Electricians and lightning-protection installers drive steel earth rods beside buildings and have to join each one to the conductor that runs to it. They need an earth rod connection clamp for this joint. The work is done kneeling in a trench or at an inspection pit, often in gloves, with one hand tool. Sometimes the rod's top is free. Sometimes it is already built in, and the clamp has to go on from the side.

The rod and conductors are galvanised steel. The joint stays buried for decades, wrapped in tape. Every few years someone opens it to measure the rod alone, then closes it on the same conductor. Changing the conductor on an exposed joint should not mean taking the clamp apart.

This is a cheap trade item, bought by the box, so cost matters a great deal. The maker is a general metalware firm with presses, machining, welding and assembly. It buys castings, forgings, mouldings, standard hardware and surface treatment from regular suppliers.

| Need | Target or limit |
|---|---|
| Yearly volume | 100,000 |
| Earth rod | 20 mm round |
| Conductor | 8 to 10 mm round, or strip from 30 x 3.5 to 40 x 5 mm |
| Crossing | Conductor at right angles to rod |
| Pull along the conductor (IEC 62561-1) | 900 N without slipping |
| Fault current, on strip of enough section | 7 kA for 1 s, 300 °C at most |
| Joint resistance | 1 milliohm at most |
| Ageing | Salt mist and sulphurous atmosphere, IEC 62561-1 |
| Hand force, tool 200 mm long | 125 N at most |
| Longest side | 120 mm at most |
| Mass | 350 g at most |

The designer's answer:

**What the joint has to do**

Three loads set the size of this clamp. The first is the 900 N pull, held by friction alone on a zinc-coated wire as thin as 8 mm. I assume a friction of 0.15. The second is the fault. Steel takes about 70 A/mm² for one second on its way to 300 °C, so 7 kA needs 100 mm² of steel in the path. The third is the hand: 125 N on a 200 mm tool is 25 N m. I plan for 20 N m, which takes 100 N.

**Getting two bars past the bolts**

A U-bolt round the rod is the obvious cheap answer. Its legs stand only 20 mm apart inside, so 40 mm strip cannot pass between them. I need plates with bolts further out.

If one groove runs across a plate and the other along it, the second bar runs straight into two bolts set on the centre line. Four corner bolts avoid that. Even with M8 bolts, though, the plates grow to about 70 mm square, and three of them 3 mm thick weigh about 345 g before any bolts. There are also four nuts to tighten in a trench.

So I turn both grooves to 45° across a long, narrow plate. Both bars then pass between just two bolts. The two grooved plates have the same hand, so when they face each other their grooves cross at 90°.

Between the bars goes a flat plate. Without it, rod and wire would touch at one point. With it, each bar lies on a line 42 mm long (30 / sin 45°), and strip has a flat face to lie on.

**The rod groove and the bolt spacing**

The rod groove is 18 mm deep inside, so a 20 mm rod stands 2 mm proud and is gripped before the plate ends meet. Its radius is 10.5 mm, which leaves room for zinc.

The walls stand at 87° to keep the groove narrow. At 60° the bolt centres would have to be almost 10 mm further apart. The shoulders have an inside radius of 2.5 mm. At 80 mm bolt centres this leaves 12.15 mm of flat from each bolt's centre to the bend, and the 23.5 mm cup head needs 11.75 mm. The largest head that its standard allows, 24.65 mm, runs 0.17 mm onto the bend and stands 0.006 mm off, which I accept. With a 3 mm shoulder it would stand 0.07 mm off. That makes 2.5 mm a deliberate squeeze: it is less than one thickness, and a corner of the bolt hole lies only 4.8 mm from it. I want both places looked at for cracks on the first pressings.

The shanks leave 70 mm between them. Strip 40 mm wide passes square on, or diagonally with about 3 mm to spare at each shank.

**Holding thin wire**

A round seat big enough for 10 mm wire would touch 8 mm wire only at its root. I make the root tighter than either wire, at 3.5 mm radius, with straight walls at 50°. The wire wedges between them, and together the walls press with 1 / cos 50° = 1.56 times the clamping force. Adding the middle plate's face, the contact forces sum to 2.56 times the clamping force, against 2 in a round seat. Holding 900 N then takes 900 / (0.15 x 2.56) = 2.3 kN on the wire.

At 7.5 mm deep, the groove leaves 3.3 mm between the plate ends on 10 mm wire and 0.8 mm on 8 mm wire. Both sizes are therefore gripped before the ends touch.

**Thickness, and plates that bend for good**

The plates are mild steel S235, 30 mm wide and 3 mm thick. Beside an 11 mm hole, the two arms of a plate together have 2 x 19 x 3 = 114 mm², enough for the fault even if all of it goes that way. At 2.5 mm they would have 95 mm² and fail. At 4 mm the clamp would weigh about 380 g.

The bolts are M10 for the same reason: two give 116 mm² in the thread, while two M8 give 73 mm². At 20 N m each pulls about 20 / (0.2 x 0.010) = 10 kN, or 172 MPa, which is easy for class 8.8.

The plates cannot take that elastically. The rod plate is worst at the crown of its groove, 28.3 mm from each bolt's centre and 42 mm long. It yields there at about 235 x 42 x 3² / (6 x 28.3) = 520 N a bolt. Staying elastic would need a plate about 13 mm thick, far over the mass limit. I accept the bending. The nuts pull the ends in until they seat on the middle plate, and the springback keeps the bars under pressure. I estimate 3.3 kN left on 8 mm wire, 3.8 kN on 10 mm wire and 5.5 kN on the rod, all to be tested. The price is that a clamp once set on 10 mm wire has lost its gap and should not be reused on 8 mm. For that change each clamp comes with a loose packing, a 42 mm length of 10 x 3 mm steel strip, narrow enough to stay inside the groove. Slid in endways between the wire and the middle plate, it makes 0.8 + 3 = 3.8 mm of gap, against the 3.3 mm lost. Its grip is to be tested before release. The model shows the clamp on 10 mm wire, so the packing isn't in it.

**One spanner**

The bolts are bought cup-head square-neck bolts to DIN 603, M10 x 30, with M10 hexagon nuts to DIN 934, all hot-dip galvanised. The 10.5 mm neck sits in an 11 mm square hole in the rod plate and cannot spin, so nobody has to hold the head. With 5 mm strip in place, 6 mm of bolt stands beyond the nut. A 25 mm bolt would leave 1 mm, less than the 1.5 mm chamfer on its tip, so the nut would not be fully on the thread.

The neck also enters the middle plate, whose holes are 11.5 mm to take up errors in the formed plates' hole centres. A long neck can reach the conductor plate once the stack is shut, so that plate has 11 mm square holes too. The nut still bears on about 107 mm² there, at 94 MPa, and needs no washer. The thread's lead angle of 3° is well under its friction angle, so I add no locking part.

**Pressing and zinc**

At 100,000 a year, press tools pay. A progressive die pierces each grooved plate, cuts its outline flat, forms the groove and parts it off. This asks for one thickness throughout. The rod groove takes up 22 mm of extra sheet square to itself, so the blank's two ends are offset sideways to come into line after forming. Nothing is trimmed afterwards, so the edges at the groove walls stand about 1 mm outside the 30 mm width. Nothing mates there. The middle plate is pierced and cropped from 30 mm strip, with only the hole slugs as scrap. The packing is cropped from 10 mm strip.

All four are tumbled and then hot-dip galvanised, last of all, so that cut edges are covered. The contact faces stay bare zinc for conductivity. Copper conductors must be kept off the clamp, because they eat the zinc.

**Putting it together**

Both bolts go through the rod plate from its bulged side. The middle plate drops on either way round, then the conductor plate with its bulge outward, then the nuts by a few turns. It goes into the box like that, with the packing loose beside it. On site it slides over the rod's top. If the top is built in, the nuts come off and the same stack is rebuilt round the rod. On 10 mm wire the packing is wrapped in under the tape beside the clamp, to be at hand if 8 mm wire ever follows.

**Check against the brief**

- Volume: met; the press tools suit 100,000 a year.
- Rod 20 mm: met, with 2 mm of gap left when the nuts are snug.
- Wire 8 to 10 mm: met, with 0.8 and 3.3 mm left when the nuts are snug.
- Strip to 40 x 5 mm: it fits; its grip is to be tested.
- Right-angle crossing: met for round wire, from two grooves at 45°. Strip has no groove to guide it, so the installer has to square it by eye.
- Pull of 900 N: to be tested. The estimate for 8 mm wire is 3.3 x 2.56 x 0.15 = 1.3 kN, and it rests on the assumed friction.
- Fault of 7 kA: met on section, with 114 mm² beside the grooved plates' holes and 111 mm² beside the middle plate's, against 100; heating at the contacts is to be tested. Steel wire limits the joint itself, to 5.5 kA at 10 mm and 3.5 kA at 8 mm.
- Joint resistance and ageing: to be tested.
- Hand force: met for tightening, 100 N. Undoing the nuts after years in the ground is to be tested.
- Longest side: met, 103.5 mm over the bolt heads.
- Mass: met, 305 g, of which the plates are 224 g; 315 g with the packing, at 42 x 10 x 3 mm.
- Conductor changed without dismantling: it draws out endways once the two nuts are slackened. The grip on its replacement is to be tested, and 8 mm wire should not follow 10 mm without the packing.
- Reopening and closing on the same conductor: to be tested, since the plates stay bent.
- Cost: not costed, so not shown to be low; three pressings, the packing, four standard fasteners and the galvanising have to be priced before release.

design.py (build123d, millimetres) builds the pieces and their assembly, and ends with product, the parts list, where each made piece names the folder of its shop programs. Its other words: bodies: what moves as one, the first standing still; joints: a tree, each at 0 in the pose drawn; after: joints that move first; holds_by: the pair that keeps a setting, or hand, or load; stops: copies that meet at the end of a range; order: each copy with the way it comes from, and how far; show: about six seconds of the product at work; stands: false if it is held, hung or bolted down; mounted: what a wall, door or bench holds; comes_out: pulls right out; prop: only held or worked on; carries: the load of its use; yearly: how many are made in a year; spec: the ratings, loads, sizes and flows of such a product; tools: tool points with their payload.

FILE: design.py
"""Earth rod connection clamp: three galvanised plates and two bolts cross a 20 mm rod with an 8 to 10 mm conductor."""
from collections import namedtuple
from math import cos, radians, sin, tan

from build123d import *


# Plates
LENGTH, WIDTH, THICKNESS = 101, 30, 3
BOLT_CENTRES = 80  # the cup heads lie flat beside the rod groove, and a strip 40 wide passes between the bolts
# Square holes for the DIN 603 neck, which goes in from either side and can reach the third plate of the shut stack
HOLE, HOLE_CORNER = 11, 1
MIDDLE_HOLE = 11.5  # takes up the formed plates' error in hole centres

# Grooves: inside depth and radius, slope of the walls, inside radius of the shoulders.
# Each is shallower than its bar, so the bars are gripped before the plates meet.
Groove = namedtuple("Groove", "depth radius slope shoulder")
ROD_GROOVE = Groove(depth=18, radius=10.5, slope=87, shoulder=2.5)  # S235 bears no tighter shoulder
CONDUCTOR_GROOVE = Groove(depth=7.5, radius=3.5, slope=50, shoulder=5)  # wire of 8 to 10 wedges between its walls
GROOVE_ANGLE = 45

# Cup-head square-neck bolt DIN 603 M10 x 30 and hexagon nut DIN 934 M10
THREAD_D, PITCH, BOLT_LENGTH, TIP_CHAMFER = 10, 1.5, 30, 1.5
HEAD_D, HEAD_HEIGHT, HEAD_RIM = 23.5, 5, 1
NECK, NECK_LENGTH, NECK_CORNER, THREAD_LENGTH = 10.5, 6, 1, 22
NUT_FLATS, NUT_HEIGHT, NUT_CHAMFER_ANGLE, NUT_TURN = 17, 8, 30, 15

# What the clamp holds: earth rod and round conductor to IEC 62561-2
ROD_D, ROD_LENGTH, ROD_ABOVE = 20, 102, 48
CONDUCTOR_D, CONDUCTOR_LENGTH = 10, 172

# The stack with the nuts run down snug, about the middle plate
ROOT_GAP = (CONDUCTOR_D / 2 - CONDUCTOR_GROOVE.radius) * (1 / cos(radians(CONDUCTOR_GROOVE.slope)) - 1)  # behind the wedged wire
JAW_GAP = CONDUCTOR_D + ROOT_GAP - CONDUCTOR_GROOVE.depth  # an 8 mm conductor is gripped with 0.8 of it left
MIDDLE_GAP = ROD_D - ROD_GROOVE.depth
ROD_Y = (THICKNESS + ROD_D) / 2
ROD_PLATE_Y = THICKNESS / 2 + MIDDLE_GAP
HEAD_Y = ROD_PLATE_Y + THICKNESS
CONDUCTOR_Y = -(THICKNESS + CONDUCTOR_D) / 2
CONDUCTOR_PLATE_Y = -(THICKNESS / 2 + JAW_GAP)
NUT_Y = CONDUCTOR_PLATE_Y - THICKNESS
BOLT_X = (-BOLT_CENTRES / 2, BOLT_CENTRES / 2)
RUN, RISE = cos(radians(GROOVE_ANGLE)), sin(radians(GROOVE_ANGLE))
CENTRE_Z = (CONDUCTOR_LENGTH * RISE + CONDUCTOR_D * RUN) / 2


def wall_length(groove):
    """The straight of a groove's wall, between its seat and its shoulder."""
    slope = radians(groove.slope)
    return (groove.depth - (groove.radius + THICKNESS + groove.shoulder) * (1 - cos(slope))) / sin(slope)


def bolt_holes(size):
    with BuildSketch() as holes:
        with GridLocations(BOLT_CENTRES, 0, 2, 1):
            RectangleRounded(size, size, HOLE_CORNER)
    return holes.sketch


def grooved_plate(groove):
    """A plate on z = 0, with the diagonal groove bulging to +z."""
    half = THICKNESS / 2
    section = Plane.YZ.rotated((0, 0, GROOVE_ANGLE)).offset(-LENGTH)
    with BuildLine(section) as profile:  # at mid thickness
        seat = JernArc((0, groove.depth + half), (1, 0), groove.radius + half, -groove.slope)
        wall = PolarLine(seat @ 1, wall_length(groove), direction=seat % 1)
        shoulder = JernArc(wall @ 1, wall % 1, groove.shoulder + half, groove.slope)
        Line(shoulder @ 1, (LENGTH, half))
        mirror(about=Plane.XZ.rotated((0, 0, GROOVE_ANGLE)))
    sheet = Shell.extrude(profile.wire(), section.z_dir * 2 * LENGTH) & Box(LENGTH, WIDTH, LENGTH)
    with BuildPart() as plate:
        thicken(sheet, half, both=True)  # cut flat and then bent, so the edges stand square to the groove's walls
        extrude(bolt_holes(HOLE), amount=THICKNESS, mode=Mode.SUBTRACT)
    return plate.part


def make_rod_plate():
    return grooved_plate(ROD_GROOVE)


def make_conductor_plate():
    return grooved_plate(CONDUCTOR_GROOVE)


def make_middle_plate():
    """Flat on both faces, so it fits either way round."""
    with BuildPart() as plate:
        with BuildSketch():
            Rectangle(LENGTH, WIDTH)
            add(bolt_holes(MIDDLE_HOLE), mode=Mode.SUBTRACT)
        extrude(amount=THICKNESS)
    return plate.part


def make_bolt():
    with BuildPart() as bolt:
        with BuildSketch(Plane.XZ):  # cup head
            with BuildLine():
                rim = Polyline((0, HEAD_HEIGHT), (0, 0), (HEAD_D / 2, 0), (HEAD_D / 2, HEAD_RIM))
                TangentArc(rim @ 0, rim @ 1, tangent=(1, 0))
            make_face()
        revolve()
        with BuildSketch():  # square neck
            RectangleRounded(NECK, NECK, NECK_CORNER)
        extrude(amount=-NECK_LENGTH)
        with BuildSketch():  # shank
            Circle(THREAD_D / 2)
        extrude(amount=-BOLT_LENGTH)
        chamfer(bolt.edges().sort_by(Axis.Z)[0], TIP_CHAMFER)
    return bolt.part


def make_nut():
    cones_meet = NUT_FLATS / 2 + NUT_HEIGHT / 2 / tan(radians(NUT_CHAMFER_ANGLE))
    with BuildPart() as nut:
        with BuildSketch():
            RegularPolygon(NUT_FLATS / 2, 6, major_radius=False)
        extrude(amount=NUT_HEIGHT)
        with BuildSketch(Plane.XZ):  # the bore and the corner chamfers of both faces
            Polygon((THREAD_D / 2, 0), (NUT_FLATS / 2, 0), (cones_meet, NUT_HEIGHT / 2),
                    (NUT_FLATS / 2, NUT_HEIGHT), (THREAD_D / 2, NUT_HEIGHT), align=None)
        revolve(mode=Mode.INTERSECT)
    return nut.part


def make_earth_rod():
    with BuildPart() as rod:
        with BuildSketch(Plane.XY.offset(ROD_ABOVE)):
            Circle(ROD_D / 2)
        extrude(amount=-ROD_LENGTH)
    return rod.part


def make_conductor():
    with BuildPart() as conductor:
        Cylinder(CONDUCTOR_D / 2, CONDUCTOR_LENGTH)
    return conductor.part


if __name__ == "__main__":
    rod_plate, middle_plate, conductor_plate = make_rod_plate(), make_middle_plate(), make_conductor_plate()
    bolt, nut, earth_rod, conductor = make_bolt(), make_nut(), make_earth_rod(), make_conductor()
    assembly = Compound(children=[
        Location((0, ROD_PLATE_Y, CENTRE_Z), (-90, 0, 0)) * rod_plate,  # Rod plate-1
        Location((0, -THICKNESS / 2, CENTRE_Z), (-90, 0, 0)) * middle_plate,  # Middle plate-1
        Location((0, CONDUCTOR_PLATE_Y, CENTRE_Z), (90, 0, 0)) * conductor_plate,  # Conductor plate-1
        *[Location((x, HEAD_Y, CENTRE_Z), (-90, 0, 0)) * bolt for x in BOLT_X],  # Bolt
        *[Location((x, NUT_Y, CENTRE_Z), (90, 0, NUT_TURN)) * nut for x in BOLT_X],  # Nut
        Location((0, ROD_Y, CENTRE_Z), (0, GROOVE_ANGLE - 90, 0)) * earth_rod,  # Earth rod-1
        Location((0, CONDUCTOR_Y, CENTRE_Z), (0, 90 - GROOVE_ANGLE, 0)) * conductor,  # Conductor-1
    ])

STEEL = "mild steel S235"
FRONT, BACK = [0, -1, 0], [0, 1, 0]
ROD_AXIS, CONDUCTOR_AXIS = [-RUN, 0, RISE], [RUN, 0, RISE]
ROD_AT, CONDUCTOR_AT = [0, ROD_Y, CENTRE_Z], [0, CONDUCTOR_Y, CENTRE_Z]
SIDES = list(zip((1, 2), ("left", "right"), BOLT_X))
OPENING = BOLT_LENGTH - (HEAD_Y - NUT_Y) - NUT_HEIGHT  # with the nuts still fully on their threads
SLACK = 2 * PITCH  # two turns free both bars
CONDUCTOR_OUT, ROD_OUT = CONDUCTOR_LENGTH / 2 + WIDTH, ROD_ABOVE + LENGTH / 2
NUT_SHUT, NUT_OFF = -360 * (JAW_GAP + MIDDLE_GAP) / PITCH, 360 * (OPENING + NUT_HEIGHT) / PITCH


def nuts_back(travel):
    """Both nuts unscrewed by so many millimetres."""
    return {"left nut": 360 * travel / PITCH, "right nut": 360 * travel / PITCH}


LOOSE = {**nuts_back(SLACK), "jaw": SLACK / 2, "middle": SLACK / 2}
TIGHT = dict.fromkeys(LOOSE, 0)
EMPTY = {"feed": CONDUCTOR_OUT, "height": ROD_OUT, "jaw": -JAW_GAP, "middle": -MIDDLE_GAP}

product = {
    "name": "Earth rod connection clamp",
    "yearly": 100000,
    "pieces": {
        "Rod plate": {"folder": "rod_plate", "material": STEEL, "finish": "zinc steel"},
        "Middle plate": {"folder": "middle_plate", "material": STEEL, "finish": "zinc steel"},
        "Conductor plate": {"folder": "conductor_plate", "material": STEEL, "finish": "zinc steel"},
        "Bolt": {"bought": "cup-head square-neck bolt DIN 603 M10x30, class 8.8, hot-dip galvanised",
                 "material": "steel", "finish": "zinc steel",
                 "threads": [{"male": True, "d": THREAD_D, "pitch": PITCH,
                              "from": [0, 0, THREAD_LENGTH - BOLT_LENGTH], "to": [0, 0, -BOLT_LENGTH]}]},
        "Nut": {"bought": "hexagon nut DIN 934 M10, class 8, hot-dip galvanised",
                "material": "steel", "finish": "zinc steel",
                "threads": [{"male": False, "d": THREAD_D, "pitch": PITCH, "from": [0, 0, 0], "to": [0, 0, NUT_HEIGHT]}]},
        "Earth rod": {"bought": "galvanised earth rod 20", "material": "steel", "finish": "clear", "prop": True},
        "Conductor": {"bought": "galvanised round conductor 10", "material": "steel", "finish": "clear", "prop": True},
    },
    "bodies": {
        "rod": ["Earth rod-1"], "conductor": ["Conductor-1"],
        "saddle": ["Rod plate-1"], "middle": ["Middle plate-1"], "jaw": ["Conductor plate-1"],
        "left bolt": ["Bolt-1"], "right bolt": ["Bolt-2"], "left nut": ["Nut-1"], "right nut": ["Nut-2"],
    },
    "joints": [
        # slackened, the clamp slides off the rod's upper end; it also slides down a full-length rod
        {"name": "height", "type": "slide", "on": "rod", "moves": "saddle", "at": ROD_AT, "axis": ROD_AXIS,
         "range": [0, ROD_OUT], "comes_out": True, "after": LOOSE,
         "holds_by": ["Rod plate-1", "Earth rod-1"]},
        # bolts and plates float as far as the slackened nuts; with the nuts off they come right apart
        *[{"name": f"{side} bolt", "type": "slide", "on": "saddle", "moves": f"{side} bolt",
           "at": [x, HEAD_Y, CENTRE_Z], "axis": BACK, "range": [0, OPENING], "after": nuts_back(OPENING),
           "holds_by": [f"Bolt-{n}", "Rod plate-1"]} for n, side, x in SIDES],
        # thread friction holds the nuts; they undo at any time and tighten on these bars at 0;
        # only the turns below 0, which grip thinner wire, need the bars taken out first
        *[{"name": f"{side} nut", "type": "screw", "on": f"{side} bolt", "moves": f"{side} nut",
           "at": [x, NUT_Y, CENTRE_Z], "axis": FRONT, "pitch": PITCH,
           "range": [NUT_SHUT, NUT_OFF], "after": EMPTY, "comes_out": True} for n, side, x in SIDES],
        # the nuts push the plates shut and a hand parts them; the jaw grips 8 mm wire at -2.6 and 5 mm strip at +1.7
        {"name": "middle", "type": "slide", "on": "saddle", "moves": "middle", "at": [0, 0, CENTRE_Z], "axis": FRONT,
         "range": [-MIDDLE_GAP, OPENING], "after": {**nuts_back(OPENING), "height": ROD_OUT},
         "holds_by": ["Middle plate-1", "Earth rod-1"]},
        {"name": "jaw", "type": "slide", "on": "middle", "moves": "jaw", "at": [0, CONDUCTOR_PLATE_Y, CENTRE_Z],
         "axis": FRONT, "range": [-JAW_GAP, OPENING], "after": {**nuts_back(OPENING), "feed": CONDUCTOR_OUT},
         "holds_by": ["Nut-1", "Conductor plate-1"]},
        {"name": "feed", "type": "slide", "on": "middle", "moves": "conductor", "at": CONDUCTOR_AT,
         "axis": CONDUCTOR_AXIS, "range": [0, CONDUCTOR_OUT], "comes_out": True, "after": LOOSE,
         "holds_by": ["Conductor plate-1", "Conductor-1"]},
    ],
    "stops": [
        *[{"joint": f"{side} nut", "at": NUT_SHUT, "between": [f"Nut-{n}", "Conductor plate-1"]} for n, side, x in SIDES],
        *[{"joint": f"{side} bolt", "at": 0, "between": [f"Bolt-{n}", "Rod plate-1"]} for n, side, x in SIDES],
        *[{"joint": f"{side} bolt", "at": OPENING, "between": [f"Nut-{n}", "Conductor plate-1"]} for n, side, x in SIDES],
        {"joint": "jaw", "at": -JAW_GAP, "between": ["Conductor plate-1", "Middle plate-1"]},
        {"joint": "jaw", "at": OPENING, "between": ["Conductor plate-1", "Nut-1"]},
        {"joint": "middle", "at": -MIDDLE_GAP, "between": ["Middle plate-1", "Rod plate-1"]},
        {"joint": "middle", "at": OPENING, "between": ["Conductor plate-1", "Nut-1"]},
    ],
    "order": [  # as the installer builds it round the driven rod; the maker packs the same stack loose, without the bars
        {"put": ["Earth rod-1"]},
        {"put": ["Rod plate-1"], "from": BACK, "travel": BOLT_LENGTH},
        {"put": ["Bolt-1", "Bolt-2"], "from": BACK, "travel": 2 * BOLT_LENGTH},
        {"put": ["Middle plate-1"], "from": FRONT, "travel": BOLT_LENGTH},
        {"put": ["Conductor-1"], "from": FRONT, "travel": BOLT_LENGTH},
        {"put": ["Conductor plate-1"], "from": FRONT, "travel": BOLT_LENGTH},
        {"put": ["Nut-1", "Nut-2"], "from": FRONT, "travel": BOLT_LENGTH},
    ],
    "show": [
        {"move": LOOSE, "seconds": 1.5},
        {"move": {"feed": CONDUCTOR_OUT}, "seconds": 1},
        {"move": {"height": ROD_ABOVE / 2}, "seconds": 0.6},
        {"move": {"height": 0}, "seconds": 0.6},
        {"move": {"feed": 0}, "seconds": 1},
        {"move": TIGHT, "seconds": 1.5},
    ],
    "stands": False,
    "mounted": ["Earth rod-1"],
    "carries": [{"on": ["Conductor-1"], "newtons": 900, "way": CONDUCTOR_AXIS}],  # pull test of IEC 62561-1
    "spec": {
        "mates": [["Rod plate-1", "earth rod 20", ROD_AT, ROD_AXIS],
                  ["Conductor plate-1", "round conductor 10", CONDUCTOR_AT, CONDUCTOR_AXIS],  # also takes 8
                  ["Conductor plate-1", "flat conductor 40"]],
        # both nuts are slackened to free the conductor
        "swap": {"pull": CONDUCTOR_AXIS, "grip": "Conductor-1", "release": "left nut", "live": False, "tools": True},
        "loads": [{"joint": f"{side} nut", "newton_metres": 20} for n, side, x in SIDES],
        "volts": 0, "amps": 0, "watts_lost": 0,  # at earth potential, with no current but a fault's
        # the clamp's own rating, 1 s to 300 C; steel wire of 10 limits the joint to 5.5 kA, and of 8 to 3.5
        "hz": 50, "ka": 7.9,
        "grams": 305,  # without the bars
    },
}
